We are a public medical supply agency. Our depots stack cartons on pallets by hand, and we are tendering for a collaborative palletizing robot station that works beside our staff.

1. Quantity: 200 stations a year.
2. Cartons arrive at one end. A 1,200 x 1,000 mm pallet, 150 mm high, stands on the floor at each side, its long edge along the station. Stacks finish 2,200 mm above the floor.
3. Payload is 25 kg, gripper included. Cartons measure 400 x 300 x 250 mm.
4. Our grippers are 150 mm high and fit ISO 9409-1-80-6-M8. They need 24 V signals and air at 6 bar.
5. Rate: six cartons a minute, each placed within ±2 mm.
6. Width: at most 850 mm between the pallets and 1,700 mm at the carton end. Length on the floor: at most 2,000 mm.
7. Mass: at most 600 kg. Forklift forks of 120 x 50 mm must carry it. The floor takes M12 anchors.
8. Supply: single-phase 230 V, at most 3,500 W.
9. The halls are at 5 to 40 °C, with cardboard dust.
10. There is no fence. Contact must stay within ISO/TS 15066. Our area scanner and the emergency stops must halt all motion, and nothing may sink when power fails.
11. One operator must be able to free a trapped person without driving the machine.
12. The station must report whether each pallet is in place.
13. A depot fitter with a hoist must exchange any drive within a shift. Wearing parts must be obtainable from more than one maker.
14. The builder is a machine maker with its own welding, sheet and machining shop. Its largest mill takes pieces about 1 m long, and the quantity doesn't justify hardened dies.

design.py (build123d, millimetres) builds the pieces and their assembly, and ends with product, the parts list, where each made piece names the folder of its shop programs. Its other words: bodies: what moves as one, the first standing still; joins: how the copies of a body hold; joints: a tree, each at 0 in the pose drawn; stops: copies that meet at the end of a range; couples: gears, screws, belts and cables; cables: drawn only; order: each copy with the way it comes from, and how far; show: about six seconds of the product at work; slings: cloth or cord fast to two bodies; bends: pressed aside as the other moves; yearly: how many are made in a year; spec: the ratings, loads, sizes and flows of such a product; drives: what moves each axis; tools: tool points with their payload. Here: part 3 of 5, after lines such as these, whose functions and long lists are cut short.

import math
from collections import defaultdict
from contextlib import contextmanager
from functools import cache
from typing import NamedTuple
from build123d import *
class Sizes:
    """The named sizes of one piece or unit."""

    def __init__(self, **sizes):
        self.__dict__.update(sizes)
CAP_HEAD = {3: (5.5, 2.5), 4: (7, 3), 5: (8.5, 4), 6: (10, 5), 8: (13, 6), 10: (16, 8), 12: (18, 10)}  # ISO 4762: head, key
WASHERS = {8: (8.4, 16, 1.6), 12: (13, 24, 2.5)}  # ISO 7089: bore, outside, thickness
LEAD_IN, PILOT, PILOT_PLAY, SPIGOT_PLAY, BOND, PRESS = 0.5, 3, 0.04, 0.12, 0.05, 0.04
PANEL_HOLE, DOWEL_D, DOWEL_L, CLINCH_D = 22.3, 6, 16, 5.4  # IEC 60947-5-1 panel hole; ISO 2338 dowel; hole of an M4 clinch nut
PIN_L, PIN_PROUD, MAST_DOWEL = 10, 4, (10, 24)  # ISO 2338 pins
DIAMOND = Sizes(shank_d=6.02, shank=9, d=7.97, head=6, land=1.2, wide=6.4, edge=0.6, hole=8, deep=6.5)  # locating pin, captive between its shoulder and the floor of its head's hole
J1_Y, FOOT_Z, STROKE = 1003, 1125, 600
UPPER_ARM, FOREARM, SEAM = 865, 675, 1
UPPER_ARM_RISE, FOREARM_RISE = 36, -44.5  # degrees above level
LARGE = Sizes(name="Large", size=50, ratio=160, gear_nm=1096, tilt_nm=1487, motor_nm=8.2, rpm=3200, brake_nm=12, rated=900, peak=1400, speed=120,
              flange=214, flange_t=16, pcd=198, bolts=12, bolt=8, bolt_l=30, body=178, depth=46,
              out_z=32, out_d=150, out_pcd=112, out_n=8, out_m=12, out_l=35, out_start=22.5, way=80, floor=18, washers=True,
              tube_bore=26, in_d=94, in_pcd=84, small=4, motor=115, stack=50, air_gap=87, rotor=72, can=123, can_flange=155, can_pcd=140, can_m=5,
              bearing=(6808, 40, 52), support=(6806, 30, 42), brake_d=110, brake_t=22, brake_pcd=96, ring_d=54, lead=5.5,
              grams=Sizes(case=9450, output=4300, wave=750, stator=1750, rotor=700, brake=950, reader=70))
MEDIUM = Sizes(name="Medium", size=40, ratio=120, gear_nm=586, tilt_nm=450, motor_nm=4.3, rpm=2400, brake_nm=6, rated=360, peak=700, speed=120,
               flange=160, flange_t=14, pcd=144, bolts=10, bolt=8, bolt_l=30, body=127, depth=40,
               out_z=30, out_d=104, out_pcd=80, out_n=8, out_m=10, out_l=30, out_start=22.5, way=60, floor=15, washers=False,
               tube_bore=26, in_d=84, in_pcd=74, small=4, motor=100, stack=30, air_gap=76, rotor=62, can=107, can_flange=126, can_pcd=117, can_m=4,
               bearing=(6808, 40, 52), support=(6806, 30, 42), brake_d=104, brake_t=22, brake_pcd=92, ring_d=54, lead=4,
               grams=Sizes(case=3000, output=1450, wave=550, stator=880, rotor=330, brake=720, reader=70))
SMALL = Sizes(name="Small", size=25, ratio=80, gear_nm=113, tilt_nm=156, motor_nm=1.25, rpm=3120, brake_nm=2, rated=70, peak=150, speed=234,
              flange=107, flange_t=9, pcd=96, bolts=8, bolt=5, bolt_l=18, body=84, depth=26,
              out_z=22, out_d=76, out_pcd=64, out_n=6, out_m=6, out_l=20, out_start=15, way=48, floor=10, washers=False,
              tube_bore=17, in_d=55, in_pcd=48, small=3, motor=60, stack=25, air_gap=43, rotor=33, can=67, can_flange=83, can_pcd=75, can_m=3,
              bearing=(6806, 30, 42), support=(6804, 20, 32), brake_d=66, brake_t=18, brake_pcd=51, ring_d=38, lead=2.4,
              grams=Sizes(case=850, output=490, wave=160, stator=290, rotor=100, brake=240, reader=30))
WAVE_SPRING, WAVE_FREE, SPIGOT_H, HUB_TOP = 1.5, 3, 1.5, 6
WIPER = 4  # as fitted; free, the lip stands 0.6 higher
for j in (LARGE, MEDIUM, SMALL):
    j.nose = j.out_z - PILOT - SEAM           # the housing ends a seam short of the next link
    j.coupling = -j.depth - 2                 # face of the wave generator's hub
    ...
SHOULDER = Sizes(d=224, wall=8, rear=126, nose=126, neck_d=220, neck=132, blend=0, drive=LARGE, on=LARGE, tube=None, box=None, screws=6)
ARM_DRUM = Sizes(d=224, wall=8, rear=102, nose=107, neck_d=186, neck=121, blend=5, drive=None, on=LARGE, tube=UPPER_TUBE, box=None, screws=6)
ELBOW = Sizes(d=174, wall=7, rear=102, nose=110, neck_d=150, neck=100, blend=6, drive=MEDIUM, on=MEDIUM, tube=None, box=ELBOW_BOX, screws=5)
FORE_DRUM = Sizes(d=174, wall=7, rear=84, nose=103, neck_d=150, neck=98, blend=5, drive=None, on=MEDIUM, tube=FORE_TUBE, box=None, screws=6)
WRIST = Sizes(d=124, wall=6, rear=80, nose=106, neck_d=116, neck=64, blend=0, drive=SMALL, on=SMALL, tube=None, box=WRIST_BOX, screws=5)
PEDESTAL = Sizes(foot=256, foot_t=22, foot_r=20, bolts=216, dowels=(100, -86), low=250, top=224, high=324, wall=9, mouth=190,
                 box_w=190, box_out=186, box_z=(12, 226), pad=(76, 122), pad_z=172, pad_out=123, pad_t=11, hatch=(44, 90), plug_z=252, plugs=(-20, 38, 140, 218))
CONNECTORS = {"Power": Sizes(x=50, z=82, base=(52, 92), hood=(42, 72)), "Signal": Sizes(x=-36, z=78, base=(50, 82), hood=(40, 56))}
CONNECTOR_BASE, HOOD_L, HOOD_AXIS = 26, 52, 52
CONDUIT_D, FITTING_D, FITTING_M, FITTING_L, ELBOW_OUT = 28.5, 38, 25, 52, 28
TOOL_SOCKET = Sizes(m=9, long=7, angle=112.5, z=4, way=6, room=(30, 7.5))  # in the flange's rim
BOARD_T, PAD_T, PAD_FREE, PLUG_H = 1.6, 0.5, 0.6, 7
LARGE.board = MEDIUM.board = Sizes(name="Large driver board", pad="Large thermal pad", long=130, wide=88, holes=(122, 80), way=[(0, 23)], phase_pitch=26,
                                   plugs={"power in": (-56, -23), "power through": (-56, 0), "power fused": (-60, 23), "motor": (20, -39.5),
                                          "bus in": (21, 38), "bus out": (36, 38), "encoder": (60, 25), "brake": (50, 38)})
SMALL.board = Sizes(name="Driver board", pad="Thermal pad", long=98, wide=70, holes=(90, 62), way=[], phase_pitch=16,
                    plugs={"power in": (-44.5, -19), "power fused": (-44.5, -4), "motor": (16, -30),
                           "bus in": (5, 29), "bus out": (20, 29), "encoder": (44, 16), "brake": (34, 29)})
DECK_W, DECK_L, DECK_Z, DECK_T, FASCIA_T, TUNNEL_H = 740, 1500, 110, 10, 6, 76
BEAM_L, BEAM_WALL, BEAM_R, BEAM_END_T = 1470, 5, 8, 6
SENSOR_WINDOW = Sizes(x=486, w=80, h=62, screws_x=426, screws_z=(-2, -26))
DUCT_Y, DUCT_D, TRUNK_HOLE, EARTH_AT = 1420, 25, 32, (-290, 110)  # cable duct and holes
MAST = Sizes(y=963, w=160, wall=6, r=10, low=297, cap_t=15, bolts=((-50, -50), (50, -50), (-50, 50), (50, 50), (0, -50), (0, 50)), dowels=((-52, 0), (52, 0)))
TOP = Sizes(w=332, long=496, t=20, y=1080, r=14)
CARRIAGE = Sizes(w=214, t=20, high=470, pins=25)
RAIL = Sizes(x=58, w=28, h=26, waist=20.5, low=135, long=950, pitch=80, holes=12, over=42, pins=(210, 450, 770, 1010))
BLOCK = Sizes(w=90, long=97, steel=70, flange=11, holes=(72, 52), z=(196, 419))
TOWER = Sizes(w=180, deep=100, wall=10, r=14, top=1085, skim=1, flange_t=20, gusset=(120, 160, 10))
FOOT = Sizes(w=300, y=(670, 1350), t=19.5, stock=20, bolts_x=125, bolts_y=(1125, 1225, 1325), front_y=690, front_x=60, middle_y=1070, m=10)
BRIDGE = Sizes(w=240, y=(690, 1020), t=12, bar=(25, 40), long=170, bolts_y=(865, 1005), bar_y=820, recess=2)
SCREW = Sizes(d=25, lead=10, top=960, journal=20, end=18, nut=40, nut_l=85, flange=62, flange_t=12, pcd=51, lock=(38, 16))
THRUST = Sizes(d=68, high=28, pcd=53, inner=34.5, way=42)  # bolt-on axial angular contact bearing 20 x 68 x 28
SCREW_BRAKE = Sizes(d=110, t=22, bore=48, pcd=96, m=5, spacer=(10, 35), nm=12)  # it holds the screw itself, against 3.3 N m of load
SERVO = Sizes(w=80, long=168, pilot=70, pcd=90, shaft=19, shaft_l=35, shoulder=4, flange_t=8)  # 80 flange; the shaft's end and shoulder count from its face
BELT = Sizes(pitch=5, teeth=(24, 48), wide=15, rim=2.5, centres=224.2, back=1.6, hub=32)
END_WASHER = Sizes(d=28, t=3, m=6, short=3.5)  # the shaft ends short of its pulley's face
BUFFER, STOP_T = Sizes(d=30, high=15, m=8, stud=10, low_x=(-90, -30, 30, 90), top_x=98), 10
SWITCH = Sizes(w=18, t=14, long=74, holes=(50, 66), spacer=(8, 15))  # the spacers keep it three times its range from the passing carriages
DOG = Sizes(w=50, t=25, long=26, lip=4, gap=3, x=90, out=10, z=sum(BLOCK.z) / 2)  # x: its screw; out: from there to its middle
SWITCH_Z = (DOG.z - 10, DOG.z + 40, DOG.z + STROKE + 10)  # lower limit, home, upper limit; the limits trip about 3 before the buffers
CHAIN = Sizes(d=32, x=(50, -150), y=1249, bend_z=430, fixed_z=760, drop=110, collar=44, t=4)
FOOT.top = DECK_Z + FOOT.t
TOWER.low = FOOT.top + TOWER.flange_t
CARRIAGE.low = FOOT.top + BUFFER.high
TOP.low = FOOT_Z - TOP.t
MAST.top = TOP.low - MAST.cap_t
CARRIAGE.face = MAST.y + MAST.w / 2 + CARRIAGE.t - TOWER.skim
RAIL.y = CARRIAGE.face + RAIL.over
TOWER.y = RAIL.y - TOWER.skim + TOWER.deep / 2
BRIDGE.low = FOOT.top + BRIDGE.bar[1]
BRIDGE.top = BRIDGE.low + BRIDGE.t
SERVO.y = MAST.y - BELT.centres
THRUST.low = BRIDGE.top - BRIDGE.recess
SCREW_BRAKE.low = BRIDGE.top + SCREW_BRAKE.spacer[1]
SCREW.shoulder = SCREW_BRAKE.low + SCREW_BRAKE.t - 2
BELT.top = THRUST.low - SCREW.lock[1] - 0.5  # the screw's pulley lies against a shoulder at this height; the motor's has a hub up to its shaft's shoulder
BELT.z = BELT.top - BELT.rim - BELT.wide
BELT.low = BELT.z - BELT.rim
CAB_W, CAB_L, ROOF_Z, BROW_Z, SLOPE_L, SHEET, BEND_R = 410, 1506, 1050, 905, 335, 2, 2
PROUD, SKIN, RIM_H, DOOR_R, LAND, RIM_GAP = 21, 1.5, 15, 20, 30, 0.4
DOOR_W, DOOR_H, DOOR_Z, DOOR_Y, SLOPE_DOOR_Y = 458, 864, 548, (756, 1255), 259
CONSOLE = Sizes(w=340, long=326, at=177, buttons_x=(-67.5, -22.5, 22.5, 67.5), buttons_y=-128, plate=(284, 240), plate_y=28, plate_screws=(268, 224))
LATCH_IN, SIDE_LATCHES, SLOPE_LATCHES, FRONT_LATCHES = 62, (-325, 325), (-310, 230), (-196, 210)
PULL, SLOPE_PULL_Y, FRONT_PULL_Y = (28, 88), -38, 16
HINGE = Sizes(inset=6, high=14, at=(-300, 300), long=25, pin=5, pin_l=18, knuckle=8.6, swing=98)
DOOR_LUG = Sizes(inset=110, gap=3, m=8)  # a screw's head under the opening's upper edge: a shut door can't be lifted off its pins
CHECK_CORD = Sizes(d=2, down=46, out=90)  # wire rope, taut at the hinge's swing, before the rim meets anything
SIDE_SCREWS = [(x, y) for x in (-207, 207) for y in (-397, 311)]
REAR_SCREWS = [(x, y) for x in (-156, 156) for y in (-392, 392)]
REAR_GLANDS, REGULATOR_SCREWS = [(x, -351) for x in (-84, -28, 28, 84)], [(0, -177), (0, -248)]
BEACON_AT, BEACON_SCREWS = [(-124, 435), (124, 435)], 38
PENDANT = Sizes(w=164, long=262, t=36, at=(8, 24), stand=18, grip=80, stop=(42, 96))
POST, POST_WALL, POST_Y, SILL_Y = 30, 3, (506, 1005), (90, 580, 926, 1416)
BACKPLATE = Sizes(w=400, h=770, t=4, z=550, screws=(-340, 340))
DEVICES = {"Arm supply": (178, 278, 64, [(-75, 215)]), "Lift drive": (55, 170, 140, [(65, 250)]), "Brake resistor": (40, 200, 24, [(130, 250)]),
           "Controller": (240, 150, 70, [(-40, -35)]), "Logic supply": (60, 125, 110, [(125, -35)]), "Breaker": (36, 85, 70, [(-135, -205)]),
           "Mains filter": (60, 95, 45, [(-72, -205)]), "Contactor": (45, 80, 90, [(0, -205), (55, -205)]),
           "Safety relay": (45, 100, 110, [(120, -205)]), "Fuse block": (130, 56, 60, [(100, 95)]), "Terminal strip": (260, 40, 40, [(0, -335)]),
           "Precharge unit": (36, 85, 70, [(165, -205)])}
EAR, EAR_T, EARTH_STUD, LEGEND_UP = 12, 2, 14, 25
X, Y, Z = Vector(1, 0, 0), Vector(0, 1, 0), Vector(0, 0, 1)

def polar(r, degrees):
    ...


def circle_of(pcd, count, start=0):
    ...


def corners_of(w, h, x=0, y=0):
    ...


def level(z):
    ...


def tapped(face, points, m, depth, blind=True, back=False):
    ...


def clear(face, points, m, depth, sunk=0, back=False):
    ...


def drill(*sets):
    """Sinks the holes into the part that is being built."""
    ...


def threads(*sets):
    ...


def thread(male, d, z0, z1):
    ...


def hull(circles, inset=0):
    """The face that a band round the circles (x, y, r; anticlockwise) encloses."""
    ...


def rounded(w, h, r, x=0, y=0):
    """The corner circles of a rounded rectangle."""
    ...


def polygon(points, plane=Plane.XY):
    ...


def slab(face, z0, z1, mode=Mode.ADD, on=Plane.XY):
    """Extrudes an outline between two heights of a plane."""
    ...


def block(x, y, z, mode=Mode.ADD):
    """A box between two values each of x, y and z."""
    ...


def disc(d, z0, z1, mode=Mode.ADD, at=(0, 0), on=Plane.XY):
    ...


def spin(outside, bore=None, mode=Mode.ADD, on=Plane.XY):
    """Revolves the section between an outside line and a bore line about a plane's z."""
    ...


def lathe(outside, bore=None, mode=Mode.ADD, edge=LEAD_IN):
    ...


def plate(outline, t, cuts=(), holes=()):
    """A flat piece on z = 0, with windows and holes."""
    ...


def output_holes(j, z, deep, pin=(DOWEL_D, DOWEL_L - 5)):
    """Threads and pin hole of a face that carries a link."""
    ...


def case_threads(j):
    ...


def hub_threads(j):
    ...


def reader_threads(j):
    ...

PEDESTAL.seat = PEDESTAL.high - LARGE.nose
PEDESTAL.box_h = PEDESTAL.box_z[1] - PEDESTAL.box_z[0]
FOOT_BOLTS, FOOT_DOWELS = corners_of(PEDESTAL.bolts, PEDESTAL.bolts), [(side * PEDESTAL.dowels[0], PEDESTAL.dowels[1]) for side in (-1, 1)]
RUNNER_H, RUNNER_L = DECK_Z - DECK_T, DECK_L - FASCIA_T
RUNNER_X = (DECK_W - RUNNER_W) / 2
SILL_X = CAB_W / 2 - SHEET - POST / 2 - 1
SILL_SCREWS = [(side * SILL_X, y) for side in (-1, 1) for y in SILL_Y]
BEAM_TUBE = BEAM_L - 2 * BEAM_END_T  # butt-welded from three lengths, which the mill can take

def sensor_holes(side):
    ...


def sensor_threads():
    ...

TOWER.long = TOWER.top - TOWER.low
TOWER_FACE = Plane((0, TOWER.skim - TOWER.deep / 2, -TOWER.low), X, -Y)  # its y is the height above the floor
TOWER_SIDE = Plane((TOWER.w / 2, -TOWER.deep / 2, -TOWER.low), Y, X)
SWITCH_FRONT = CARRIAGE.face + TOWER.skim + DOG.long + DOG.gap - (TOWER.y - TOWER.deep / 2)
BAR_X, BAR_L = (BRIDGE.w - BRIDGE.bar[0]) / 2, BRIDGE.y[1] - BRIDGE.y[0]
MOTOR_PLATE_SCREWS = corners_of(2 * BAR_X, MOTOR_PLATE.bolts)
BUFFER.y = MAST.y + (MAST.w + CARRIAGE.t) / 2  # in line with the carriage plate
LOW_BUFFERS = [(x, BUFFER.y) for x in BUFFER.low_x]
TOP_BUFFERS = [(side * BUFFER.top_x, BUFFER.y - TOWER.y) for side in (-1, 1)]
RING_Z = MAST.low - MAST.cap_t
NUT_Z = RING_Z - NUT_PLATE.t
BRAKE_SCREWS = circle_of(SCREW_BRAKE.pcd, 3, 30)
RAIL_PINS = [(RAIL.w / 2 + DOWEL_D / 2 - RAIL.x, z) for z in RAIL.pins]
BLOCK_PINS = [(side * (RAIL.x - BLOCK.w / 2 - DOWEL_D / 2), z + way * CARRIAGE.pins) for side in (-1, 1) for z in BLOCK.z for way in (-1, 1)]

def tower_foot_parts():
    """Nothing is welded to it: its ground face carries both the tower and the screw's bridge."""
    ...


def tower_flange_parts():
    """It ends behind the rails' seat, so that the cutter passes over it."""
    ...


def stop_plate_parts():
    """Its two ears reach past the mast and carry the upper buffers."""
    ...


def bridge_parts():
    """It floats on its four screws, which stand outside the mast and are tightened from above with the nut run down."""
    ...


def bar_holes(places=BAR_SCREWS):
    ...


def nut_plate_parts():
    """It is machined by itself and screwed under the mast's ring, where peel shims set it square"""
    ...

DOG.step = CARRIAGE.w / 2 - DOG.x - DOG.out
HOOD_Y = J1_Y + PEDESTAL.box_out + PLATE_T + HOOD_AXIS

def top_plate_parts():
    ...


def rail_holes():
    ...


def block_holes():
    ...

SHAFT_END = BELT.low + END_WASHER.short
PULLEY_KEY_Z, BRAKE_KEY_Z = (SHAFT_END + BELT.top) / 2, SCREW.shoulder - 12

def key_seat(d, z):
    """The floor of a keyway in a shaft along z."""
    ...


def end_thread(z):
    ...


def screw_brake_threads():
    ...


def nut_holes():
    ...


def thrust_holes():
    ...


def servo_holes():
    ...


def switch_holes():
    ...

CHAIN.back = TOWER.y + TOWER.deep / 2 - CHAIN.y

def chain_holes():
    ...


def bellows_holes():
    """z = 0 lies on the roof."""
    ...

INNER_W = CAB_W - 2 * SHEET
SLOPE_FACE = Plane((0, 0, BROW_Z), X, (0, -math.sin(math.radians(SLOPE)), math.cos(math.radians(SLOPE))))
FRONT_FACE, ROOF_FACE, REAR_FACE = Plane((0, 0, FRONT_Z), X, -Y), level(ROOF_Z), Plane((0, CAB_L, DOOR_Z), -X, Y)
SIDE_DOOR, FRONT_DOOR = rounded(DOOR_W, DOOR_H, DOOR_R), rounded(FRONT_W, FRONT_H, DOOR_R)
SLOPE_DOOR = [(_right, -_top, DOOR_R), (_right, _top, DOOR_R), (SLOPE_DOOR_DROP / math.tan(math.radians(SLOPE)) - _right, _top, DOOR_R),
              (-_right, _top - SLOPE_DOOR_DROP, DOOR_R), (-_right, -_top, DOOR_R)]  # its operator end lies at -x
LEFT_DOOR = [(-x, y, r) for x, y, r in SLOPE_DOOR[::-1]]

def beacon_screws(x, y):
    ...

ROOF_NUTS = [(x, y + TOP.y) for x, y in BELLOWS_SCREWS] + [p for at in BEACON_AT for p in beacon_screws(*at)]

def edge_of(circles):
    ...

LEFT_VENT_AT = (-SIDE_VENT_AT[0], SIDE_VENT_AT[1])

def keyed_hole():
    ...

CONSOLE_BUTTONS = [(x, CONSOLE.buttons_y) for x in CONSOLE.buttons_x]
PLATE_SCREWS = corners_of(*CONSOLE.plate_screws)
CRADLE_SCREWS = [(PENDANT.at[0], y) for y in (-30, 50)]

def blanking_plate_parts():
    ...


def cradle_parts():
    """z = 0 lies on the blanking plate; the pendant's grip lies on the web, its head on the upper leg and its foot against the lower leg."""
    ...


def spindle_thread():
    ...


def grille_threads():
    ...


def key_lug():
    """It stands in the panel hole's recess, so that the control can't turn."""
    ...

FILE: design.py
def control_head(line, plate_w=0, keyed=False):
    with BuildPart() as head:
        spin([(11, -12), (11, 0), *line])
        if plate_w:
            slab(hull(rounded(plate_w, plate_w, 3)), 0, 3)
        if keyed:
            key_lug()
    return head.part


@cache
def make_push_button():
    return control_head([(14.5, 0), (14.5, 9), (13, 11), (11.5, 11), (11.5, 13)])


def make_steel_button():
    return control_head([(14, 0), (14, 5), (12, 8), (9.5, 8), (9.5, 9)])


def make_emergency_stop():
    return control_head([(11, 1.5), (14.5, 1.5), (14.5, 20), (20, 22), (20, 30), (17, 35), (8, 37)], keyed=True)


def make_stop_label():
    return plate(Face(Wire.make_circle(29)), 1.5, [keyed_hole()])


def make_isolator():
    return control_head([(12, 0), (12, 3), (27, 3), (27, 9)], 60, keyed=True)


def make_isolator_knob():
    with BuildPart() as knob:
        lathe([9, (52, 17)], edge=1.5)
        slab(hull(rounded(13, 52, 5)), 17, 33)
    return knob.part


def make_pendant_socket():
    with BuildPart() as socket:
        spin([(11, -12), (11, 0), (14, 0), (14, 16)], [(0, -12), (0, 6), (10, 6), (10, 16)])
        slab(hull(rounded(36, 36, 4)) - Face(Wire.make_circle(11)), 0, 3)
        for p in corners_of(27, 27):
            disc(5.5, 3, 4.6, at=p)  # the flange's screw heads
    return socket.part


def make_pendant_plug():
    with BuildPart() as plug:
        lathe([7, (20, 16), (30, 34), (24, 56), (17, 76)], edge=1)
    return plug.part


def make_key_switch():
    with BuildPart() as switch:
        spin([(11, -12), (11, 0), (17, 0), (17, 4), (14, 8), (9, 8), (9, 10)])
        block((-1, 1), (-5, 5), (4, 10), Mode.SUBTRACT)
        key_lug()
    return switch.part


def control_body(w, h, r):
    with BuildPart() as contacts:
        lathe([0, (30, 12)])
        slab(hull(rounded(w, h, r)), 12, 46)
        disc(22, 0, 12, Mode.SUBTRACT)
        with Locations((0, 0, 46)), GridLocations(0.45 * w, 0.6 * h, 2, 2):
            Hole(3, 5)
    return contacts.part


def make_contact_block(): return control_body(30, 40, 2)
def make_isolator_body(): return control_body(48, 48, 4)


def make_socket_backshell():
    with BuildPart() as shell:
        lathe([0, (30, 14), (26, 34), (20, 46)], [0, (22, 12), (12, 46)])
    return shell.part

def make_gland_nut():
    return plate(polygon(circle_of(29, 6)), 6, [Face(Wire.make_circle(10))])


def make_beacon():
    with BuildPart() as beacon:
        slab(hull(rounded(52, 52, 8)), 0, 4)
        spin([(20, 4), (12, 14), (11, 24)])
        spin([(14, -14), (19, -9), (19, 9), (14, 14)], on=Plane((0, 0, 38), X, Y))  # folding knuckle
        spin([(11, 50), (11, 76), (9, 76), (9, 88), (17, 88), (21.5, 132), (21.5, 138)])
        drill(clear(level(4), beacon_screws(0, 0), 4, 4))
    return beacon.part


def make_beacon_lens():
    with BuildPart() as lens:
        lathe([138, (43, 210)], [138, (39, 208), (0, 210)], edge=1)
    return lens.part


def pendant_outline(inset=0):
    w, h = PENDANT.w / 2, PENDANT.long / 2
    return hull([(w - 18, 14 - h, 14), (w - 26, h - 44, 26), (0, h - 70, 70), (26 - w, h - 44, 26), (18 - w, 14 - h, 14)], inset)


def make_pendant():
    with BuildPart() as case:
        slab(pendant_outline(), 0, PENDANT.t - 8)
        chamfer(case.edges().group_by(Axis.Z)[0], 7)
        block((-PENDANT.grip / 2, PENDANT.grip / 2), (8 - PENDANT.long / 2, -40), (-PENDANT.stand, 7))  # hand grip
        disc(16, 0, 30, on=Plane((-56, 6 - PENDANT.long / 2, 12), X, -Y))
    return case.part


def pendant_screen(inset=0):
    return hull(rounded(PENDANT.w - 44, 168, 2, 0, -26), inset)


def make_pendant_face():
    with BuildPart() as face:
        slab(pendant_outline(2), PENDANT.t - 8, PENDANT.t)
        chamfer(face.edges().group_by(Axis.Z)[-1], 3)
        slab(pendant_screen(), PENDANT.t - 2, PENDANT.t, Mode.SUBTRACT)
        disc(20, PENDANT.t, PENDANT.t + 10, at=(-12, 100))
        block((-14, -10), (91, 109), (PENDANT.t + 10, PENDANT.t + 22))  # mode key
    return face.part


def make_pendant_screen():
    with BuildPart() as screen:
        slab(pendant_screen(1.2), PENDANT.t - 2, PENDANT.t - 0.5)
    return screen.part


def make_pendant_stop():
    with BuildPart() as button:
        lathe([PENDANT.t, (22, PENDANT.t + 10), (28, PENDANT.t + 21)], edge=2)
    return button.part


def device_screws(name, x=0, y=0):
    w, h = DEVICES[name][:2]
    return corners_of(w - 20, h + EAR, x, y) if w > 100 else [(x, y + side * (h + EAR) / 2) for side in (-1, 1)]


def device(name):
    """A unit for the backplate, with its ears, cooling slots and terminals.."""
    w, h, deep, _ = DEVICES[name]
    with BuildPart() as unit:
        block((-w / 2, w / 2), (-h / 2 - EAR, h / 2 + EAR), (0, EAR_T))
        block((-w / 2, w / 2), (-h / 2, h / 2), (EAR_T, deep))
        with Locations((0, 0, deep)), GridLocations(12, h - 16, int(w // 12) - 1, 2):
            Hole(3, 6)
        if h > 110:
            with Locations((0, 0, deep)), GridLocations(1, 10, 1, int(h // 20)):
                Box(w - 16, 4, 4, mode=Mode.SUBTRACT)
        drill(clear(level(EAR_T), device_screws(name), 4, EAR_T))
    return unit.part


BACKPLATE_SCREWS = [(side * (INNER_W - POST) / 2, z) for side in (-1, 1) for z in BACKPLATE.screws]


def backplate_parts():
    top = level(BACKPLATE.t)
    units = [p for name, (*_, places) in DEVICES.items() for at in places for p in device_screws(name, *at)]
    return hull(rounded(BACKPLATE.w, BACKPLATE.h, 5)), BACKPLATE.t, [], [clear(top, BACKPLATE_SCREWS, 8, BACKPLATE.t), tapped(top, units, 4, BACKPLATE.t, False)]


def make_backplate(): return plate(*backplate_parts())


def regulator_threads():
    return tapped(level(0), [(0, side * (REGULATOR_SCREWS[0][1] - REGULATOR_SCREWS[1][1]) / 2) for side in (-1, 1)], 5, 6, False, True)


def make_air_unit():
    """Shut-off valve, filter regulator, pressure switch and solenoid valve on one bracket.."""
    with BuildPart() as unit:
        block((-20, 20), (-45, 45), (0, 6))
        block((-90, 90), (-20, 20), (6, 60))
        upright = Plane((0, 0, 36), X, Y)
        spin([(14, -100), (20, -85), (20, -20)], on=upright)
        spin([(19, 20), (19, 40), (16, 40), (16, 70)], on=upright)
        disc(40, 60, 80)
        block((50, 80), (20, 62), (16, 50))
        drill(regulator_threads())
    return unit.part


# ---------------------------------------------------------------- pieces
WHITE, BLACK, BRIGHT = "#ececec paint", "#26262a paint", "bright steel"
STEEL, SHEET_STEEL, BAR_ALLOY, CAST_ALLOY = "mild steel S235", "steel DC01", "aluminium 6061-T6", "aluminium A356"
PIECES = {}


def made(material, finish, *names):
    for name in names:
        PIECES[name] = {"folder": name.lower().replace(" ", "_"), "material": material, "finish": finish}


def bought(name, what, material, finish, grams, threads=None, **more):
    PIECES[name] = {"bought": what, "material": material, "finish": finish, "grams": grams, **({"threads": threads} if threads else {}), **more}


made(STEEL, BLACK, "Deck", "Fascia", "Side runner", "Centre runner", "Crossbeam", "Left outrigger", "Right outrigger", "Beam end", "Tower foot", "Tower", "Gusset", "Tower flange",
     "Mast", "Mast ring", "Mast cap", "Carriage plate", "Top plate")
made(STEEL, "zinc steel", "Stop plate", "Drive bridge", "Motor plate", "Switch dog", "Backplate")
made(STEEL, WHITE, "Post", "Sill", "Side rim", "Sloped rim", "Front rim", "Rear rim", "Console rim")
made(SHEET_STEEL, WHITE, "Side frame", "Roof", "Rear wall", "Side door", "Left door", "Front door", "Right panel", "Rear panel", "Console panel", "Blanking plate", "Cable hook")
made(SHEET_STEEL, BLACK, "Pendant cradle")
made(CAST_ALLOY, WHITE, "Pedestal", "Shoulder housing", "Upper arm drum", "Elbow housing", "Forearm drum", "Wrist housing")  # aged to T6 before milling
made(BAR_ALLOY, WHITE, "Shoulder cap", "Upper arm cap", "Forearm cap", "Elbow cap", "Wrist cap", "Elbow cover", "Wrist cover", "Connector plate", "Service cover", "Conduit saddle",
     "Upper arm flange", "Upper arm tube", "Upper arm end ring", "Forearm flange", "Forearm tube", "Forearm end ring")
made(BAR_ALLOY, "aluminium", "Tool flange")
made("FR4", "green", "Driver board")
for j in (LARGE, MEDIUM, SMALL):
    n, g = j.name, j.grams
    made("steel C45", BRIGHT, f"{n} rotor shaft")
    made(BAR_ALLOY, "aluminium", f"{n} motor can", f"{n} cable tube")
    gear = f"strain wave reducer, hollow unit {j.size}, {j.ratio} to 1, {j.gear_nm} N m average, output bearing {j.tilt_nm} N m"
    bought(f"{n} reducer case", gear, "alloy steel", "grey steel", g.case, threads(case_threads(j)))
    bought(f"{n} reducer output", gear, "bearing steel", BRIGHT, g.output, threads(*output_holes(j, j.out_z, j.out_l - j.floor + 2)))
    bought(f"{n} wave generator", gear, "alloy steel", BRIGHT, g.wave, threads(hub_threads(j)))
    motor = f"frameless torque motor {j.motor} x {j.stack}, {j.motor_nm} N m, 48 V winding for {j.rpm} rpm"
    bought(f"{n} stator", motor, "laminated silicon steel and copper", "copper", g.stator)
    bought(f"{n} rotor", motor, "steel ring with neodymium magnets", "nickel", g.rotor)
    brake = f"spring-applied hollow-shaft brake {j.brake_nm} N m, 48 V, {j.brake_d} x {j.brake_t}"
    bought(f"{n} brake", brake, "steel", "blackened steel", g.brake, threads(reader_threads(j)))
    bought(f"{n} brake hub", brake, "steel", BRIGHT, round(g.brake / 15))
    encoder = f"dual magnetic encoder, absolute 19 bit, 3.3 V, {n.lower()} joint"
    bought(f"{n} encoder reader", encoder, "aluminium", "black paint", g.reader + 20)
    bought(f"{n} motor encoder ring", encoder, "stainless steel", "dark grey steel", g.reader)
    bought(f"{n} output encoder ring", encoder, "stainless steel", "dark grey steel", g.reader)
    bought(f"{n} wiper", f"face wiper seal {j.flange + 2} x {WIPER}", "rubber NBR", "black rubber", round(j.flange / 20))
    bought(f"{n} wave spring", f"wave spring for a bearing {j.bearing[2]}, free {WAVE_FREE}, 70 N at {WAVE_SPRING}", "spring steel", "blackened steel", 2)
    for ring in ("inner", "outer"):
        PIECES[f"{n} bearing {ring} ring"] = {"bought": f"BEARING {j.bearing[0]}"}
        PIECES[f"{n} tube bearing {ring} ring"] = {"bought": f"BEARING {j.support[0]}"}
made("FR4", "green", "Large driver board")
made("PA12", WHITE, "Inner plug", "Outer plug")
made(STEEL, "zinc steel", "Nut plate", "Bridge bar")
PIECES["Dowel"] = {"bought": f"ISO2338 {DOWEL_D}x{DOWEL_L}"}
bought("Diamond pin", f"diamond locating pin, shank {DOWEL_D} p6 x {DIAMOND.shank}, head {DIAMOND.d} x {DIAMOND.head}, hardened and ground", "steel", BRIGHT, 3.5)
PIECES["Datum pin"] = {"bought": f"ISO2338 {DOWEL_D}x{PIN_L}"}
PIECES["Link pin"] = {"bought": f"ISO2338 {DOWEL_D}x{PIN_L}", "finish": WHITE}
PIECES["Mast dowel"] = {"bought": "ISO2338 {}x{}".format(*MAST_DOWEL)}
PIECES["Washer"] = {"bought": "ISO7089 M8"}
PIECES["Output washer"] = {"bought": "ISO7089 M12"}
PIECES["Clinch nut"] = {"bought": "CLINCH M4"}
for b, grams in ((SMALL.board, 9), (LARGE.board, 15)):
    bought(b.pad, f"insulating thermal pad {b.long} x {b.wide} x {PAD_FREE}, 3 W/m K, die-cut", "silicone", "#b9a0a8 plastic", grams)
for kind, c in CONNECTORS.items():
    rating = "2 x 100 A and earth" if kind == "Power" else "24 x 10 A"
    bought(f"{kind} socket", f"heavy-duty rectangular connector, keyed bulkhead housing with levers, {rating}", "aluminium", "#77797c paint", 210)
    bought(f"{kind} hood", f"heavy-duty rectangular connector, keyed side-entry hood, {rating}", "aluminium", "#8d8f92 paint", 240,
           [{"male": False, "d": 20, "pitch": 1.5, "from": [0, -c.hood[1] / 2, HOOD_AXIS], "to": [0, 12 - c.hood[1] / 2, HOOD_AXIS]}])
bought("Power gland", "cable gland M20 x 1.5, brass", "brass", "nickel", 40, thread(True, 20, 0, -9))
bought("Signal gland", "cable gland M20 x 1.5, polyamide, green", "PA6", "#1f8a45 plastic", 12, thread(True, 20, 0, -9))
bought("Panel gland", "cable gland M20 x 1.5, polyamide", "PA6", "black plastic", 12, thread(True, 20, 0, -9))
bought("Gland nut", "gland lock nut M20 x 1.5", "PA6", "black plastic", 3, thread(False, 20, 0, 6))
bought("Beam gland", "cable gland M12, polyamide, with blanking plug", "PA6", "black plastic", 5, thread(True, 12, 0, -9))
bought("Straight fitting", "conduit fitting 28.5, straight, M25 x 1.5", "PA6", "black plastic", 30, thread(True, FITTING_M, 0, -7))
bought("Elbow fitting", "conduit fitting 28.5, swivel elbow, M25 x 1.5", "PA6", "black plastic", 45, thread(True, FITTING_M, 0, -9))
bought("Duct bush", "cable bush for a hole 25 x 10", "rubber NBR", "black rubber", 3)
bought("Trunk bush", "cable bush for a hole 32 x 20", "rubber NBR", "black rubber", 7)
bought("Tool socket", "circular socket M8, 8 poles, 24 V 2 A, mounting thread M9 x 0.5", "brass", "nickel", 6, thread(True, TOOL_SOCKET.m, 0, -TOOL_SOCKET.long))
bought("Pallet sensor", "photoelectric sensor 24 V 1 W, diffuse, on its bracket", "ABS", "#7a1c1c plastic", 70, threads(sensor_threads()))
bought("Rail", f"profile rail 30, {RAIL.long} long", "bearing steel", BRIGHT, 4250)
bought("Carriage", "flanged ball carriage for profile rail 30, 38.7 kN", "bearing steel", "grey steel", 1090)
bought("Ball screw", "ball screw and nut 25 x 10, 29 kN", "alloy steel", BRIGHT, 2900,
       [{"male": True, "d": SCREW.journal, "pitch": 1, "from": [0, 0, BELT.top], "to": [0, 0, THRUST.low + 1.5]}, *threads(end_thread(SHAFT_END))])
bought("Ball nut", "ball screw and nut 25 x 10, 29 kN", "alloy steel", BRIGHT, 620)
bought("Screw bearing", "bolt-on axial angular contact ball bearing 20 x 68 x 28, sealed, 26 kN", "bearing steel", "grey steel", 490)
bought("Bearing sleeve", "bolt-on axial angular contact ball bearing 20 x 68 x 28, sealed, 26 kN", "bearing steel", BRIGHT, 120)
bought("Lock nut", "precision lock nut M20 x 1, 38 x 16, with axial locking screws", "steel", "blackened steel", 95,
       [{"male": False, "d": SCREW.journal, "pitch": 1, "from": [0, 0, 0], "to": [0, 0, SCREW.lock[1]]}])
bought("Motor pulley", f"timing pulley HTD 5M, 24 teeth, hub {BELT.hub}, bore {SERVO.shaft} with keyway", "steel", "steel", 170)
bought("Screw pulley", f"timing pulley HTD 5M, 48 teeth, bore {SCREW.end} with keyway", "steel", "steel", 640)
bought("Key", "parallel key DIN 6885 A 6 x 6 x 14", "steel C45", BRIGHT, 4)
bought("End washer", "shaft end washer 28 x 3 for M6", "steel", "zinc steel", 14)
bought("Brake spacer", "spacer sleeve 10 x 35 for M5", "steel", "zinc steel", 15)
screw_brake = f"spring-applied brake {SCREW_BRAKE.nm} N m, 24 V, {SCREW_BRAKE.d} x {SCREW_BRAKE.t}, keyed hub {SCREW.journal}"
bought("Screw brake", screw_brake, "steel", "blackened steel", 950, threads(screw_brake_threads()))
bought("Screw brake hub", screw_brake, "steel", BRIGHT, 210)
bought("Belt", "timing belt HTD 5M, 15 wide, 630 long", "rubber CR", "black rubber", 38)
for name, material, finish, grams in (("Lift motor", "aluminium", "black paint", 3450), ("Lift motor shaft", "steel", BRIGHT, 150)):
    bought(name, "AC servo motor 750 W 220 V, 2.39 N m, 3000 rpm, with 4 N m brake and multi-turn encoder", material, finish, grams,
           threads(end_thread(-SERVO.shaft_l)) if "shaft" in name else None)
bought("Buffer", "rubber stop buffer 30 x 15 with stud M8 x 10", "rubber NR", "black rubber", 25, thread(True, BUFFER.m, 0, -BUFFER.stud))
bought("Limit switch", "inductive proximity switch 24 V 0.3 W, contactless, range 5 mm", "PBT-GF30", "#e0a020 plastic", 45)
bought("Switch spacer", "spacer sleeve 8 x 15 for M4", "steel", "zinc steel", 4)
bought("Upper chain bracket", "moving end bracket of round drag chain 32", "PA6-GF30", "black plastic", 75)
bought("Lower chain bracket", "fixed end bracket of round drag chain 32", "PA6-GF30", "black plastic", 55)
bought("Bellows", "pleated bellows 335 x 499, 16 folds, 55 to 660 long, with collar and flange", "coated fabric", "black fabric", 1600)
for kind in ("Side", "Sloped", "Front", "Rear"):
    bought(f"{kind} seal", f"self-adhesive door seal 10 x 6, {kind.lower()} frame", "foam", "dark grey foam", 20)
for hand in ("Left", "Right"):
    bought(f"{hand} hinge pin", f"concealed weld-on hinge, pin leaf, {hand.lower()}", STEEL, WHITE, 45)
    bought(f"{hand} hinge socket", f"concealed weld-on hinge, socket leaf, {hand.lower()}", STEEL, WHITE, 28)
bought("Latch body", "quarter-turn latch, snap-in, slotted insert", "PA6", "black plastic", 12)
bought("Latch spindle", "quarter-turn latch, snap-in, slotted insert", "zinc", "chrome", 20, threads(spindle_thread()))
bought("Latch cam", "latch cam 45 x 4, 8 square", "steel", "zinc steel", 24)
bought("Door pull", "recessed pull 28 x 88, snap-in", "ABS", "black plastic", 12)
bought("Vent grille", "filter grille 135, snap-in, with mat", "ABS", "#d8d5ce plastic", 110, threads(grille_threads()))
bought("Fan", "fan 92 x 25, 24 V 4 W", "PBT-GF30", "black plastic", 95)
bought("Panel post", "weld-on spacer M8 x 19.5", STEEL, WHITE, 15, thread(False, 8, 0, PROUD - SKIN))
bought("Earth stud", "weld-on earth stud M6 with ring lug, toothed lock washer and nut", STEEL, "copper", 8)
bought("Cord stud", "weld-on stud M6 with washer and nut, for the eye of a check cord", STEEL, "zinc steel", 8)
bought("Loom clamp", "self-adhesive stand-off cable clamp for a bundle of 30", "PA6", "black plastic", 12)
bought("Legend plate", "self-adhesive legend plate 27 x 14", "ABS", "black plastic", 1)
bought("Cup washer", "cup washer M8 x 28", "stainless steel 304", "stainless steel", 14)
HEAD_THREAD = thread(True, 22, 0, -12)
bought("Power lamp", "signal lamp 22 mm, white, 24 V 0.5 W", "PC", "white plastic", 15, HEAD_THREAD)
bought("Start button", "push button 22 mm, green", "PC", "#14804a plastic", 15, HEAD_THREAD)
bought("Stop button", "push button 22 mm, red", "PC", "#b5202a plastic", 15, HEAD_THREAD)
bought("Emergency stop", "emergency stop head 22 mm, 40 mushroom, twist release", "PC", "#c8302c plastic", 35, HEAD_THREAD)
bought("Stop label", "emergency stop disc 58", "ABS", "#e2b820 plastic", 4)
bought("Isolator", "isolator switch 32 A 230 V, 2 poles, single-hole mount", "PA6", "#e8b417 plastic", 60, HEAD_THREAD)
bought("Isolator knob", "isolator switch 32 A 230 V, 2 poles, single-hole mount", "PA6", "#a8201a plastic", 25)
bought("Pendant socket", "circular socket, 19 poles, keyed", "zinc", "nickel", 45, HEAD_THREAD)
bought("Pendant plug", "circular plug, 19 poles, keyed", "zinc", "nickel", 70)
bought("Key switch", "key selector switch 22 mm", "zinc", "chrome", 45, HEAD_THREAD)
bought("Console button", "push button 22 mm, stainless", "stainless steel 304", "stainless steel", 25, HEAD_THREAD)
bought("Contact block", "fixing collar with two-pole contact and terminal block for 22 mm controls", "PA6", "black plastic", 35, thread(False, 22, 0, 12))
bought("Isolator body", "switch body with fixing collar for isolator, 32 A 230 V, 2 poles, shrouded terminals", "PA6", "#505358 plastic", 110, thread(False, 22, 0, 12))
bought("Socket backshell", "backshell M22 x 1 with cable clamp", "zinc", "nickel", 50, thread(False, 22, 0, 12))
bought("Beacon", "three-colour signal beacon 24 V 3 W on a folding foot", "ABS", "#2c2c30 plastic", 150)
bought("Beacon lens", "three-colour signal beacon 24 V 3 W on a folding foot", "PC", "white plastic", 30)
for name, material, finish, grams in (("Pendant", "PC-ABS", "#3a3d42 plastic", 750), ("Pendant face", "PC-ABS", "#dcdee2 plastic", 150),
                                      ("Pendant screen", "glass", "#9db4e0 plastic", 180), ("Pendant stop", "PC", "#c8302c plastic", 20)):
    bought(name, "teach pendant 8 inch, 24 V 10 W, with emergency stop and mode key", material, finish, grams)
for name, what, finish, grams in (("Arm supply", "power supply 230 V to 48 V, 3000 W, 120 A peak, with fan, soft start and short-circuit shutdown", "aluminium", 4000),
                                  ("Lift drive", "servo drive 230 V 750 W with safe torque off, 24 V brake output, and braking chopper with a built-in 50 W resistor", "#303236 plastic", 1300),
                                  ("Brake resistor", "braking chopper and resistor 48 V 300 W with thermal cut-out", "aluminium", 600),
                                  ("Controller", "motion controller 24 V 30 W, real-time bus, 32 inputs and 32 outputs", "#50545a paint", 2200),
                                  ("Logic supply", "power supply 230 V to 24 V, 240 W", "aluminium", 900),
                                  ("Breaker", "circuit breaker 230 V 20 A, 2 poles", "white plastic", 220), ("Mains filter", "mains filter 230 V 20 A", "steel", 350),
                                  ("Contactor", "DC contactor 48 V 150 A with mirror contact, 24 V coil", "#404348 plastic", 450),
                                  ("Precharge unit", "pre-charge unit 48 V 5 A: 10 ohm PTC resistor, 24 V relay and a timer contact that closes after 0.5 s", "#404348 plastic", 180),
                                  ("Fuse block", "fuse and terminal block 48 V: 63 A for the drives, 3.15 A slow for the brakes, 2 A each for logic and tool", "#c9cbce plastic", 400),
                                  ("Safety relay", "safety relay 24 V 3 W, two channels, six safety contacts with 0.5 s off-delay, instant signal output, PL d, manual reset", "#e6c21a plastic", 300),
                                  ("Terminal strip", "terminal strip 230 V 32 A, with earth bar", "#a8aaad plastic", 450)):
    bought(name, what, "steel and plastics", finish, grams)
bought("Air unit", "filter regulator with shut-off valve, pressure switch and solenoid valve 24 V 2 W", "aluminium", "#9a9da2 paint", 950, threads(regulator_threads()))

# ---------------------------------------------------------------- where each copy goes, and in which order
# Every screw of the arm, the lift and the latch cams is set with medium-strength thread locker.
PLACES, BODIES, JOINS, JOINTS, COUPLES, DRIVES, STOPS, CABLES, BENDS = defaultdict(list), {"frame": []}, [], [], [], [], [], [], []
STEPS = [[]]
HERE, FLIP = Location(), Rot(180, 0, 0)


def point(frame, p=(0, 0, 0)):
    return (frame * Pos(*p)).position


def heading(frame, way=(0, 0, 1)):
    return (point(frame, tuple(way)) - frame.position).normalized()


def listed(v):
    return [round(c, 4) for c in v]


def place(name, at, body):
    PLACES[name].append(at)
    copy = f"{name}-{len(PLACES[name])}"
    BODIES.setdefault(body, []).append(copy)
    return copy


def step(copies, way=None, travel=0, path=None):
    entry = {"put": copies}
    if path:
        entry["path"] = [listed(move) for move in path]
    elif way is not None:
        entry.update({"from": listed(way), "travel": travel})
    STEPS[-1].append(entry)


def fit(name, at, body="frame", way=Z, travel=60, path=None, joins=()):
    """Places a copy and fits it next; way is given in the copy's own frame, a path in the product's."""
    copy = place(name, at, body)
    step([copy], heading(at, way), travel, path)
    JOINS.extend([copy, other, how] for other, how in joins)
    return copy


def screws(frame, holes, m, length, body="frame", far=False, lift=0, button=False, travel=None, path=None):
    """A screw in each hole; far: its head bears on the hole's other end."""
    name = f"{'Button' if button else 'Cap'} screw M{m}x{length}"
    PIECES[name] = {"bought": f"{'ISO7380' if button else 'ISO4762'} M{m}x{length}"}
    out, deep = (-holes.out, holes.depth) if far else (holes.out, holes.sink[1] - lift)
    copies = [place(name, frame * Location(Plane(p - holes.out * deep, z_dir=out)), body) for p in holes.at]
    way = heading(frame, out)
    step(copies, way, travel or length + 10, path and [way * (length + 2), *path])
    return copies


@contextmanager
def aside(name, way, travel=0, path=None):
    """What is fitted inside this block is built aside, then put in as one."""
    STEPS.append([])
    yield
    steps = STEPS.pop()
    STEPS[-1].append({"group": name, "steps": steps})
    step(["@" + name], way, travel, path)


def hinge(name, on, moves, frame, span=None, **more):
    JOINTS.append({"name": name, "type": "hinge", "on": on, "moves": moves, "at": listed(frame.position), "axis": listed(heading(frame)), **({"range": span} if span else {}), **more})


def welded(*others):
    return [(other, "weld") for other in others]


# Base: MAG-welded
with aside("base", Z, 10):
    deck = fit("Deck", Pos(0, 0, RUNNER_H))
    runners = [fit(name, Location(Plane((x, DECK_L, RUNNER_H / 2), X, -Y)), way=-Y, joins=welded(deck)) for name, x in (("Centre runner", 0), ("Side runner", -RUNNER_X), ("Side runner", RUNNER_X))]
    fit("Fascia", Location(Plane((0, FASCIA_T, 0), X, -Y)), joins=welded(deck, *runners))
    BEAM_AT = Location(Plane((0, DECK_L + DECK_Z / 2, DECK_Z / 2), Y, X))
    beam = fit("Crossbeam", BEAM_AT, way=X, joins=welded(*runners))
    for side, name in ((-1, "Left outrigger"), (1, "Right outrigger")):
        outrigger = fit(name, BEAM_AT, way=Z * side, joins=welded(beam))
        fit("Beam end", Location(Plane((side * BEAM_TUBE / 2, DECK_L + DECK_Z / 2, DECK_Z / 2), Y, X * side)), joins=welded(outrigger))
for side in (-1, 1):
    at = Location(Plane((side * SENSOR_WINDOW.screws_x, DECK_L + BEAM_WALL, DECK_Z / 2 + sum(SENSOR_WINDOW.screws_z) / 2), X * side, -Y))
    fit("Pallet sensor", at, path=[X * side * 34 + Z * 10, -Y * 60])
    screws(BEAM_AT, sensor_holes(side), 4, 14, button=True)
screws(HERE, clear(level(DECK_Z), [EARTH_AT], 6, 0), 6, 10, button=True)  # for the site's bonding wire
fit("Duct bush", Pos(0, DUCT_Y, DECK_Z), joins=[(deck, "press")])

# Lift
FOOT_AT, FLANGE_AT, TOWER_AT, BRIDGE_AT = Pos(0, 0, DECK_Z), Pos(0, 0, FOOT.top), Pos(0, TOWER.y, TOWER.low), Pos(0, 0, BRIDGE.low)


def datum_pins(face, points, seat, body="frame"):
    pins = [place("Datum pin", face * Pos(*p, PIN_PROUD - PIN_L), body) for p in points]
    step(pins, heading(face), 20)
    JOINS.extend([pin, seat, "press"] for pin in pins)


fit("Tower foot", FOOT_AT)
screws(FOOT_AT, tower_foot_parts()[3][0], FOOT.m, 30)
step([place("Buffer", Pos(*p, FOOT.top), "frame") for p in LOW_BUFFERS], Z, 30)
for side in (-1, 1):
    at = Location(Plane((side * BAR_X, BRIDGE.y[1], FOOT.top + BRIDGE.bar[1] / 2), X, -Y))
    fit("Bridge bar", at, way=Y)
    screws(at, bar_holes([BRIDGE.bar_y])[0], 8, 55)
with aside("tower", Z, 50):
    flange = fit("Tower flange", FLANGE_AT)
    tower = fit("Tower", TOWER_AT, joins=welded(flange))
    for side in (-1, 1):
        fit("Gusset", Location(Plane((side * (TOWER.w / 2 - TOWER.r - 1) - TOWER.gusset[2] / 2, TOWER.y + TOWER.deep / 2, TOWER.low), Y, X)), way=X, travel=150, joins=welded(flange, tower))
    FOOT_STUD_AT = Pos(-40, FOOT.y[1] - 30, TOWER.low)
    fit("Earth stud", FOOT_STUD_AT, joins=welded(flange))
    datum_pins(TOWER_AT * TOWER_FACE.location, RAIL_PINS, tower)
    for side in (-1, 1):
        at = Location(Plane((side * RAIL.x, RAIL.y, 0), X, -Y))
        fit("Rail", at)
        screws(at, rail_holes(), 8, 25)
screws(FLANGE_AT, tower_flange_parts()[3][0], FOOT.m, 50)
SCREW_AT, SERVO_AT, THRUST_AT, SCREW_BRAKE_AT = Pos(0, MAST.y, 0), Pos(0, SERVO.y, BRIDGE.top), Pos(0, MAST.y, THRUST.low), Pos(0, MAST.y, SCREW_BRAKE.low)


def pulley_on(name, y, bore, body):
    """It is keyed to its shaft, and an end screw draws it against the shoulder."""
    fit("Key", Pos(0, y) * key_seat(bore, PULLEY_KEY_Z).location, body, travel=15)
    fit(name, Pos(0, y, BELT.z), body, -Z)
    at = Pos(0, y, BELT.low) * FLIP
    fit("End washer", at, body, travel=15)
    screws(at, clear(level(END_WASHER.t), [(0, 0)], END_WASHER.m, END_WASHER.t), END_WASHER.m, 20, body)


with aside("mast and drive", Z, 1000):
    mast = fit("Mast", Pos(0, MAST.y, MAST.low), "lift")
    mast_ring = fit("Mast ring", Pos(0, MAST.y, RING_Z), "lift", -Z, joins=welded(mast))
    mast_cap = fit("Mast cap", Pos(0, MAST.y, MAST.top), "lift", joins=welded(mast))
    CARRIAGE_AT = Location(Plane((0, MAST.y + MAST.w / 2, 0), -X, Y))
    carriage_plate = fit("Carriage plate", CARRIAGE_AT, "lift", joins=welded(mast, mast_ring))  # an 8 mm fillet across the ring's underside takes the lower carriages' pull
    datum_pins(CARRIAGE_AT * Pos(0, 0, CARRIAGE.t - TOWER.skim), BLOCK_PINS, carriage_plate, "lift")
    for p in MAST.dowels:
        fit("Mast dowel", Pos(p[0], MAST.y + p[1], TOP.low - MAST_DOWEL[1] / 2), "lift", joins=[(mast_cap, "press")])
    for z in BLOCK.z:
        for side in (-1, 1):
            at = Location(Plane((side * RAIL.x, RAIL.y, z), X, -Y))
            fit("Carriage", at, "lift", -Z)
            screws(at, block_holes(), 8, 25, "lift", far=True)
    DOG_AT = Location(Plane((DOG.x + DOG.out, CARRIAGE.face + TOWER.skim, DOG.z), X, Y))
    fit("Switch dog", DOG_AT, "lift")
    screws(DOG_AT, clear(level(0), [(-DOG.out, 0)], 8, CARRIAGE.t), 8, 30, "lift", far=True)
    NUT_AT = Pos(0, MAST.y, NUT_Z)
    fit("Nut plate", NUT_AT, "lift", -Z, 130)
    screws(NUT_AT, nut_plate_parts()[3][2], 8, 30, "lift", far=True)
    step([place("Ball screw", SCREW_AT, "lift screw"), place("Ball nut", NUT_AT, "lift")], -Z, 840)
    screws(NUT_AT, nut_holes(), 6, 25, "lift")
    fit("Key", SCREW_AT * key_seat(SCREW.journal, BRAKE_KEY_Z).location, "lift screw", travel=15)
    with aside("bridge", -Z, 120):
        fit("Drive bridge", BRIDGE_AT)
        step([place("Screw bearing", THRUST_AT, "frame"), place("Bearing sleeve", THRUST_AT, "lift screw")], Z, 30)
        screws(THRUST_AT, thrust_holes(), 6, 40)
        step([place("Brake spacer", Pos(x, MAST.y + y, BRIDGE.top), "frame") for x, y in BRAKE_SCREWS], Z, 20)
        step([place("Screw brake", SCREW_BRAKE_AT, "frame"), place("Screw brake hub", SCREW_BRAKE_AT, "lift screw")], Z, 30)
        screws(BRIDGE_AT, bridge_parts()[3][2], SCREW_BRAKE.m, 60, far=True)
    fit("Lock nut", THRUST_AT * Pos(0, 0, -SCREW.lock[1]), "lift screw", -Z)  # a four-pin socket reaches its slots from below
    pulley_on("Screw pulley", MAST.y, SCREW.end, "lift screw")
screws(BRIDGE_AT, bridge_parts()[3][0], 8, 70)
with aside("lift motor", Z, 100):
    fit("Motor plate", SERVO_AT * Pos(0, 0, -BRIDGE.t))
    step([place("Lift motor", SERVO_AT, "frame"), place("Lift motor shaft", SERVO_AT, "lift motor")], Z, 60)
    screws(SERVO_AT, servo_holes(), 6, 20, travel=180)
    pulley_on("Motor pulley", SERVO.y, SERVO.shaft, "lift motor")
# The belt runs under the plates, behind doors that open only with a tool. Should it break, the drive sees its load gone and drops the screw's brake.
STEPS[-1].append({"put": [place("Belt", Pos(0, 0, BELT.z), "frame")], "in_place": "wound"})  # an endless belt, laid on with the motor plate slid back
step([place("Washer", SERVO_AT * Pos(*p), "frame") for p in MOTOR_PLATE_SCREWS], Z, 20)
screws(SERVO_AT, clear(level(WASHERS[8][2]), MOTOR_PLATE_SCREWS, 8, WASHERS[8][2]), 8, 70)
STOP_AT = Pos(0, TOWER.y, TOWER.top)
with aside("top stop", Z, 60):
    fit("Stop plate", STOP_AT)
    step([place("Buffer", STOP_AT * Pos(*p) * FLIP, "frame") for p in TOP_BUFFERS], -Z, 30)
screws(STOP_AT, stop_plate_parts()[3][0], 5, 20, button=True)
for z in SWITCH_Z:
    at = TOWER_AT * TOWER_SIDE.location * Pos(SWITCH_FRONT, z, SWITCH.spacer[1])
    step([place("Switch spacer", at * Pos(y, 0, -SWITCH.spacer[1]), "frame") for y in SWITCH.holes], X, 20)
    fit("Limit switch", at)
    screws(at, switch_holes(), 4, 35)
CHAIN_AT = Pos(0, CHAIN.y, 0)
fit("Lower chain bracket", CHAIN_AT, way=Y, travel=200)
screws(CHAIN_AT, chain_holes()[1], 6, 12)
JOINTS.append({"name": "lift", "type": "slide", "on": "frame", "moves": "lift", "at": [0, J1_Y, FOOT_Z], "axis": [0, 0, 1], "range": [0, STROKE]})
hinge("lift screw", "frame", "lift screw", SCREW_AT)
hinge("lift motor", "frame", "lift motor", SERVO_AT)
STOPS += [{"joint": "lift", "at": 0, "between": ["Carriage plate-1", "Buffer-1"]}, {"joint": "lift", "at": STROKE, "between": ["Carriage plate-1", "Buffer-5"]}]
COUPLES += [{"follows": "lift screw", "drive": "lift", "ratio": -360 / SCREW.lead, "between": ["Ball screw-1", "Ball nut-1"], "unit": True},
            {"follows": "lift motor", "drive": "lift screw", "between": ["Motor pulley-1", "Screw pulley-1"], "belt": "Belt-1"}]
DRIVES.append({"joint": "lift", "by": ["Lift motor-1", "Lift motor shaft-1"], "rated": 2600, "peak": 7000, "speed": 200, "brake": True})

# Cabinet. A door's frame lies on the wall, with z outward and x toward its latches; hand is -1 where its y points down.
def wall_frame(side, y, toward):
    return Location(Plane((side * CAB_W / 2, y, DOOR_Z), Y * toward, X * side))


SKIN_AT, OUTSIDE = Pos(0, 0, PROUD - SKIN), Pos(0, 0, PROUD)
FRONT_AT, REAR_AT, RIGHT_AT = FRONT_FACE.location, REAR_FACE.location, wall_frame(1, SLOPE_DOOR_Y, 1)
CONSOLE_AT = SLOPE_FACE.location * Pos(0, CONSOLE.at)
TURN = Rot(0, 180, 0)
DOORS = [Sizes(name=f"{where} {which} door", skin="Side door", kind="Side", circles=SIDE_DOOR, at=wall_frame(side, y, toward), latches=SIDE_LATCHES, pull=0, vent=None, side=side)
         for where, side in (("right", 1), ("left", -1)) for which, y, toward in zip(("middle", "rear"), DOOR_Y, (1, -1))]
DOORS += [Sizes(name="left front door", skin="Left door", kind="Sloped", circles=LEFT_DOOR, at=wall_frame(-1, SLOPE_DOOR_Y, -1), latches=SLOPE_LATCHES, pull=SLOPE_PULL_Y, vent=LEFT_VENT_AT, side=-1),
          Sizes(name="operator door", skin="Front door", kind="Front", circles=FRONT_DOOR, at=FRONT_AT * Rot(0, 0, 180), latches=[-y for y in FRONT_LATCHES], pull=-FRONT_PULL_Y, vent=None, side=0)]
for door in DOORS:
    door.hand = round(heading(door.at, Y).Z)
    door.leaf = "Right" if door.hand < 0 else "Left"
    door.pins = [Location(Plane(point(door.at, (HINGE.inset - edge_of(door.circles), y, HINGE.high)), heading(door.at, X), Z)) for y in HINGE.at]
    edge, top = edge_of(door.circles), max(y + r for _, y, r in door.circles)
    door.lug_at = door.at * Pos(DOOR_LUG.inset - edge, door.hand * (top - LAND - DOOR_LUG.gap - CAP_HEAD[DOOR_LUG.m][0] / 2))
    height = door.hand * (min(y + r for _, y, r in door.circles if y > 0) - CHECK_CORD.down)
    door.cord_at = [door.at * Pos(x, height, z) * FLIP for x, z in ((CHECK_CORD.out, PROUD - SKIN), (edge - LAND / 2, -SHEET))]

# Each door and panel, and the tower, has an earth stud; each but the operator door's has a strap to a stud of its own on the nearer sill.
STUD_IN, STUD_Y = 110, 90 - DOOR_H / 2
for door in DOORS[:-1]:
    door.stud_at = door.at * SKIN_AT * Pos(STUD_IN - edge_of(door.circles), door.hand * STUD_Y) * FLIP
DOORS[-1].stud_at = FRONT_AT * SKIN_AT * Pos(100, -130) * FLIP
PANEL_STUDS = {"Right panel": RIGHT_AT * SKIN_AT * Pos(edge_of(SLOPE_DOOR) - STUD_IN, STUD_Y) * FLIP, "Rear panel": REAR_AT * SKIN_AT * Pos(-125, STUD_Y) * FLIP}
STRAPS = [(door.name, door.stud_at) for door in DOORS[:-1]] + [("frame", at) for at in (*PANEL_STUDS.values(), FOOT_STUD_AT)]
MAIN_STUD_AT = Pos(SILL_X, 250, DECK_Z + POST_WALL)
SILL_STUDS = [Pos(math.copysign(SILL_X, at.position.X), at.position.Y - (260 if at.position.Y > CAB_L else 30), DECK_Z + POST_WALL) for _, at in STRAPS]
BACKPLATE_AT = Location(Plane((0, POST_Y[0] - POST / 2 - (PROUD - SKIN), BACKPLATE.z), X, -Y))


def clinch_nuts(back, points, sheet, body="frame"):
    """back lies on the sheet's hidden face and looks through the sheet."""
    copies = [place("Clinch nut", back * Pos(*p) * FLIP, body) for p in points]
    step(copies, heading(back, -Z), 20)
    JOINS.extend([copy, sheet, "press"] for copy in copies)


with aside("cabinet", Z, 1100):
    roof = fit("Roof", HERE)
    clinch_nuts(Pos(0, 0, ROOF_Z - SHEET), ROOF_NUTS, roof)
    rear_wall = fit("Rear wall", REAR_AT * Pos(0, 0, -SHEET), joins=welded(roof))
    walls = {side: fit("Side frame", Location(Plane((side * (CAB_W - SHEET) / 2 - SHEET / 2, 0, 0), Y, X)), way=Z * side, joins=welded(roof, rear_wall)) for side in (-1, 1)}
    walls[0] = roof
    for side in (-1, 1):
        posts = [fit("Post", Pos(side * (INNER_W - POST) / 2, y, DECK_Z + POST), way=-Z, travel=950, joins=welded(walls[side])) for y in POST_Y]
        for p in BACKPLATE_SCREWS:
            if p[0] * side > 0:
                fit("Panel post", BACKPLATE_AT * Pos(*p, SKIN - PROUD), path=[-Y * 80, X * side * 100], joins=welded(posts[0]))
        start = SHEET + 1 if side > 0 else CAB_L - SHEET - 1
        sill = fit("Sill", Location(Plane((side * INNER_W / 2, start, DECK_Z), -X * side, Y * side)), way=-Y, joins=welded(walls[side]))
        for at in (MAIN_STUD_AT, *SILL_STUDS):
            if at.position.X * side > 0:
                fit("Earth stud", at, path=[Z * 45, X * side * 100], joins=welded(sill))
    for door in DOORS:
        door.pin_leaves = [fit(f"{door.leaf} hinge pin", at, way=-Y * door.hand, joins=welded(walls[door.side])) for at in door.pins]
        fit("Cord stud", door.cord_at[1], path=[heading(door.at, -Z) * 10, heading(door.at, -X) * 60, heading(door.at) * 100], joins=welded(walls[door.side]))
    for frame, points, wall in ((RIGHT_AT, SIDE_SCREWS, walls[1]), (REAR_AT, REAR_SCREWS, rear_wall)):
        for p in points:
            fit("Panel post", frame * Pos(*p), joins=welded(wall))
    console_rim = fit("Console rim", CONSOLE_AT, joins=welded(roof))
    CONSOLE_SKIN = CONSOLE_AT * Pos(0, 0, RIM_H)
    console = fit("Console panel", CONSOLE_SKIN, joins=welded(console_rim))
for side in (-1, 1):
    for p in SILL_SCREWS:
        if p[0] * side > 0:
            screws(HERE, clear(level(DECK_Z + POST_WALL), [p], 8, POST_WALL), 8, 12, path=[Z * 45, X * side * 100])

UNITS = {}
with aside("backplate", None, path=[-Y * 60, X * 450]):
    fit("Backplate", BACKPLATE_AT)
    for name, (w, h, deep, places) in DEVICES.items():
        for p in places:
            at = BACKPLATE_AT * Pos(*p, BACKPLATE.t)
            UNITS[fit(name, at)] = at
            screws(at, clear(level(EAR_T), device_screws(name), 4, EAR_T), 4, 6, button=True, travel=deep + 10)
for side in (-1, 1):
    screws(BACKPLATE_AT, clear(level(BACKPLATE.t), [p for p in BACKPLATE_SCREWS if p[0] * side > 0], 8, BACKPLATE.t), 8, 16, path=[-Y * 80, X * side * 100])


def control(name, skin_at, body="frame", way_in=None):
    """A head from outside and its body from inside; skin_at lies on the sheet's outer face."""
    step([place(part, skin_at, body) for part in [name] + ["Isolator knob"] * (name == "Isolator")], heading(skin_at), 60)
    fit({"Isolator": "Isolator body", "Pendant socket": "Socket backshell"}.get(name, "Contact block"), skin_at * Pos(0, 0, -SKIN) * FLIP, body, travel=15, path=way_in)


for x, y in PLATE_SCREWS:
    fit("Clinch nut", CONSOLE_SKIN * Pos(x, y + CONSOLE.plate_y) * FLIP, path=[heading(CONSOLE_AT, -Z) * 4, heading(CONSOLE_AT, (-x, -y, 0)) * 60, heading(CONSOLE_AT) * 60], joins=[(console, "press")])
for p in CONSOLE_BUTTONS:
    control("Console button", CONSOLE_SKIN * Pos(*p, SKIN), way_in=[heading(CONSOLE_AT, -Z) * 25, heading(CONSOLE_AT, Y) * 120, heading(CONSOLE_AT) * 120])
    fit("Legend plate", CONSOLE_SKIN * Pos(p[0], p[1] + LEGEND_UP, SKIN), joins=[(console, "glue")])
PLATE_AT = CONSOLE_SKIN * Pos(0, CONSOLE.plate_y, SKIN)
with aside("blanking plate", heading(PLATE_AT), 60):
    clinch_nuts(PLATE_AT, CRADLE_SCREWS, fit("Blanking plate", PLATE_AT))
screws(PLATE_AT, blanking_plate_parts()[3][0], 4, 6, button=True)
CRADLE_AT = CONSOLE_SKIN * Pos(PENDANT.at[0], 0, SKIN + SHEET)
fit("Pendant cradle", CRADLE_AT)
screws(CRADLE_AT, cradle_parts()[4][0], 4, 6, far=True, button=True)
for p in BEACON_AT:
    step([place("Beacon", Pos(*p, ROOF_Z), "frame"), place("Beacon lens", Pos(*p, ROOF_Z), "frame")], Z, 30)
    screws(Pos(*p, ROOF_Z), clear(level(4), beacon_screws(0, 0), 4, 4), 4, 8, button=True)

BELLOWS_AT, TOP_AT = Pos(0, TOP.y, ROOF_Z), Pos(0, TOP.y, TOP.low)
fit("Bellows", BELLOWS_AT, travel=120)
screws(BELLOWS_AT, bellows_holes()[0], 4, 6, button=True, travel=90)
with aside("top plate", Z, 140):
    top_plate = fit("Top plate", TOP_AT, "lift")
    for c in CONNECTORS.values():
        fit("Trunk bush", Pos(c.x, HOOD_Y, TOP.low) * FLIP, "lift", joins=[(top_plate, "press")])
    fit("Upper chain bracket", CHAIN_AT, "lift", -Z)
    screws(CHAIN_AT, chain_holes()[0], 6, 16, "lift", travel=130)
screws(TOP_AT, top_plate_parts()[3][0], 10, 25, "lift")
for holes in bellows_holes()[1:]:
    screws(BELLOWS_AT, holes, 4, 8, "lift", button=True)
for name, p, z in zip(("Dowel", "Diamond pin"), FOOT_DOWELS, (6 - DOWEL_L, 0)):
    fit(name, Pos(p[0], J1_Y + p[1], FOOT_Z + z), "lift", joins=[(top_plate, "press")])


# Arm
def slope_of(degrees):
    return Vector(0, *polar(1, degrees))


BASE_AT = Pos(0, J1_Y, FOOT_Z)
SHOULDER_AT = Location(Plane(point(BASE_AT, (0, 0, PEDESTAL.high + SEAM + SHOULDER.neck)), Z, -X))
ARM_DRUM_AT = Location(Plane(point(SHOULDER_AT, (0, 0, SHOULDER.nose + SEAM + ARM_DRUM.nose)), -slope_of(UPPER_ARM_RISE), X))
ELBOW_AT = Location(Plane(ARM_DRUM_AT.position + slope_of(UPPER_ARM_RISE) * UPPER_ARM, slope_of(UPPER_ARM_RISE), X))
FORE_DRUM_AT = Location(Plane(point(ELBOW_AT, (0, 0, ELBOW.nose + SEAM + FORE_DRUM.nose)), -slope_of(FOREARM_RISE), -X))
WRIST_STEP = (0, 0, WRIST.nose + SEAM + WRIST.neck)
WRIST_AT = [Location(Plane(FORE_DRUM_AT.position + slope_of(FOREARM_RISE) * FOREARM, slope_of(FOREARM_RISE), -X))]
WRIST_AT.append(Location(Plane(point(WRIST_AT[0], WRIST_STEP), -X, Y)))
WRIST_AT.append(Location(Plane(point(WRIST_AT[1], WRIST_STEP), Y, -Z)))
TOOL_AT = Location(Plane(point(WRIST_AT[2], (0, 0, WRIST.nose + SEAM + PILOT)), X, -Z))
BOARD_AT, SEAT_AT = {}, {}
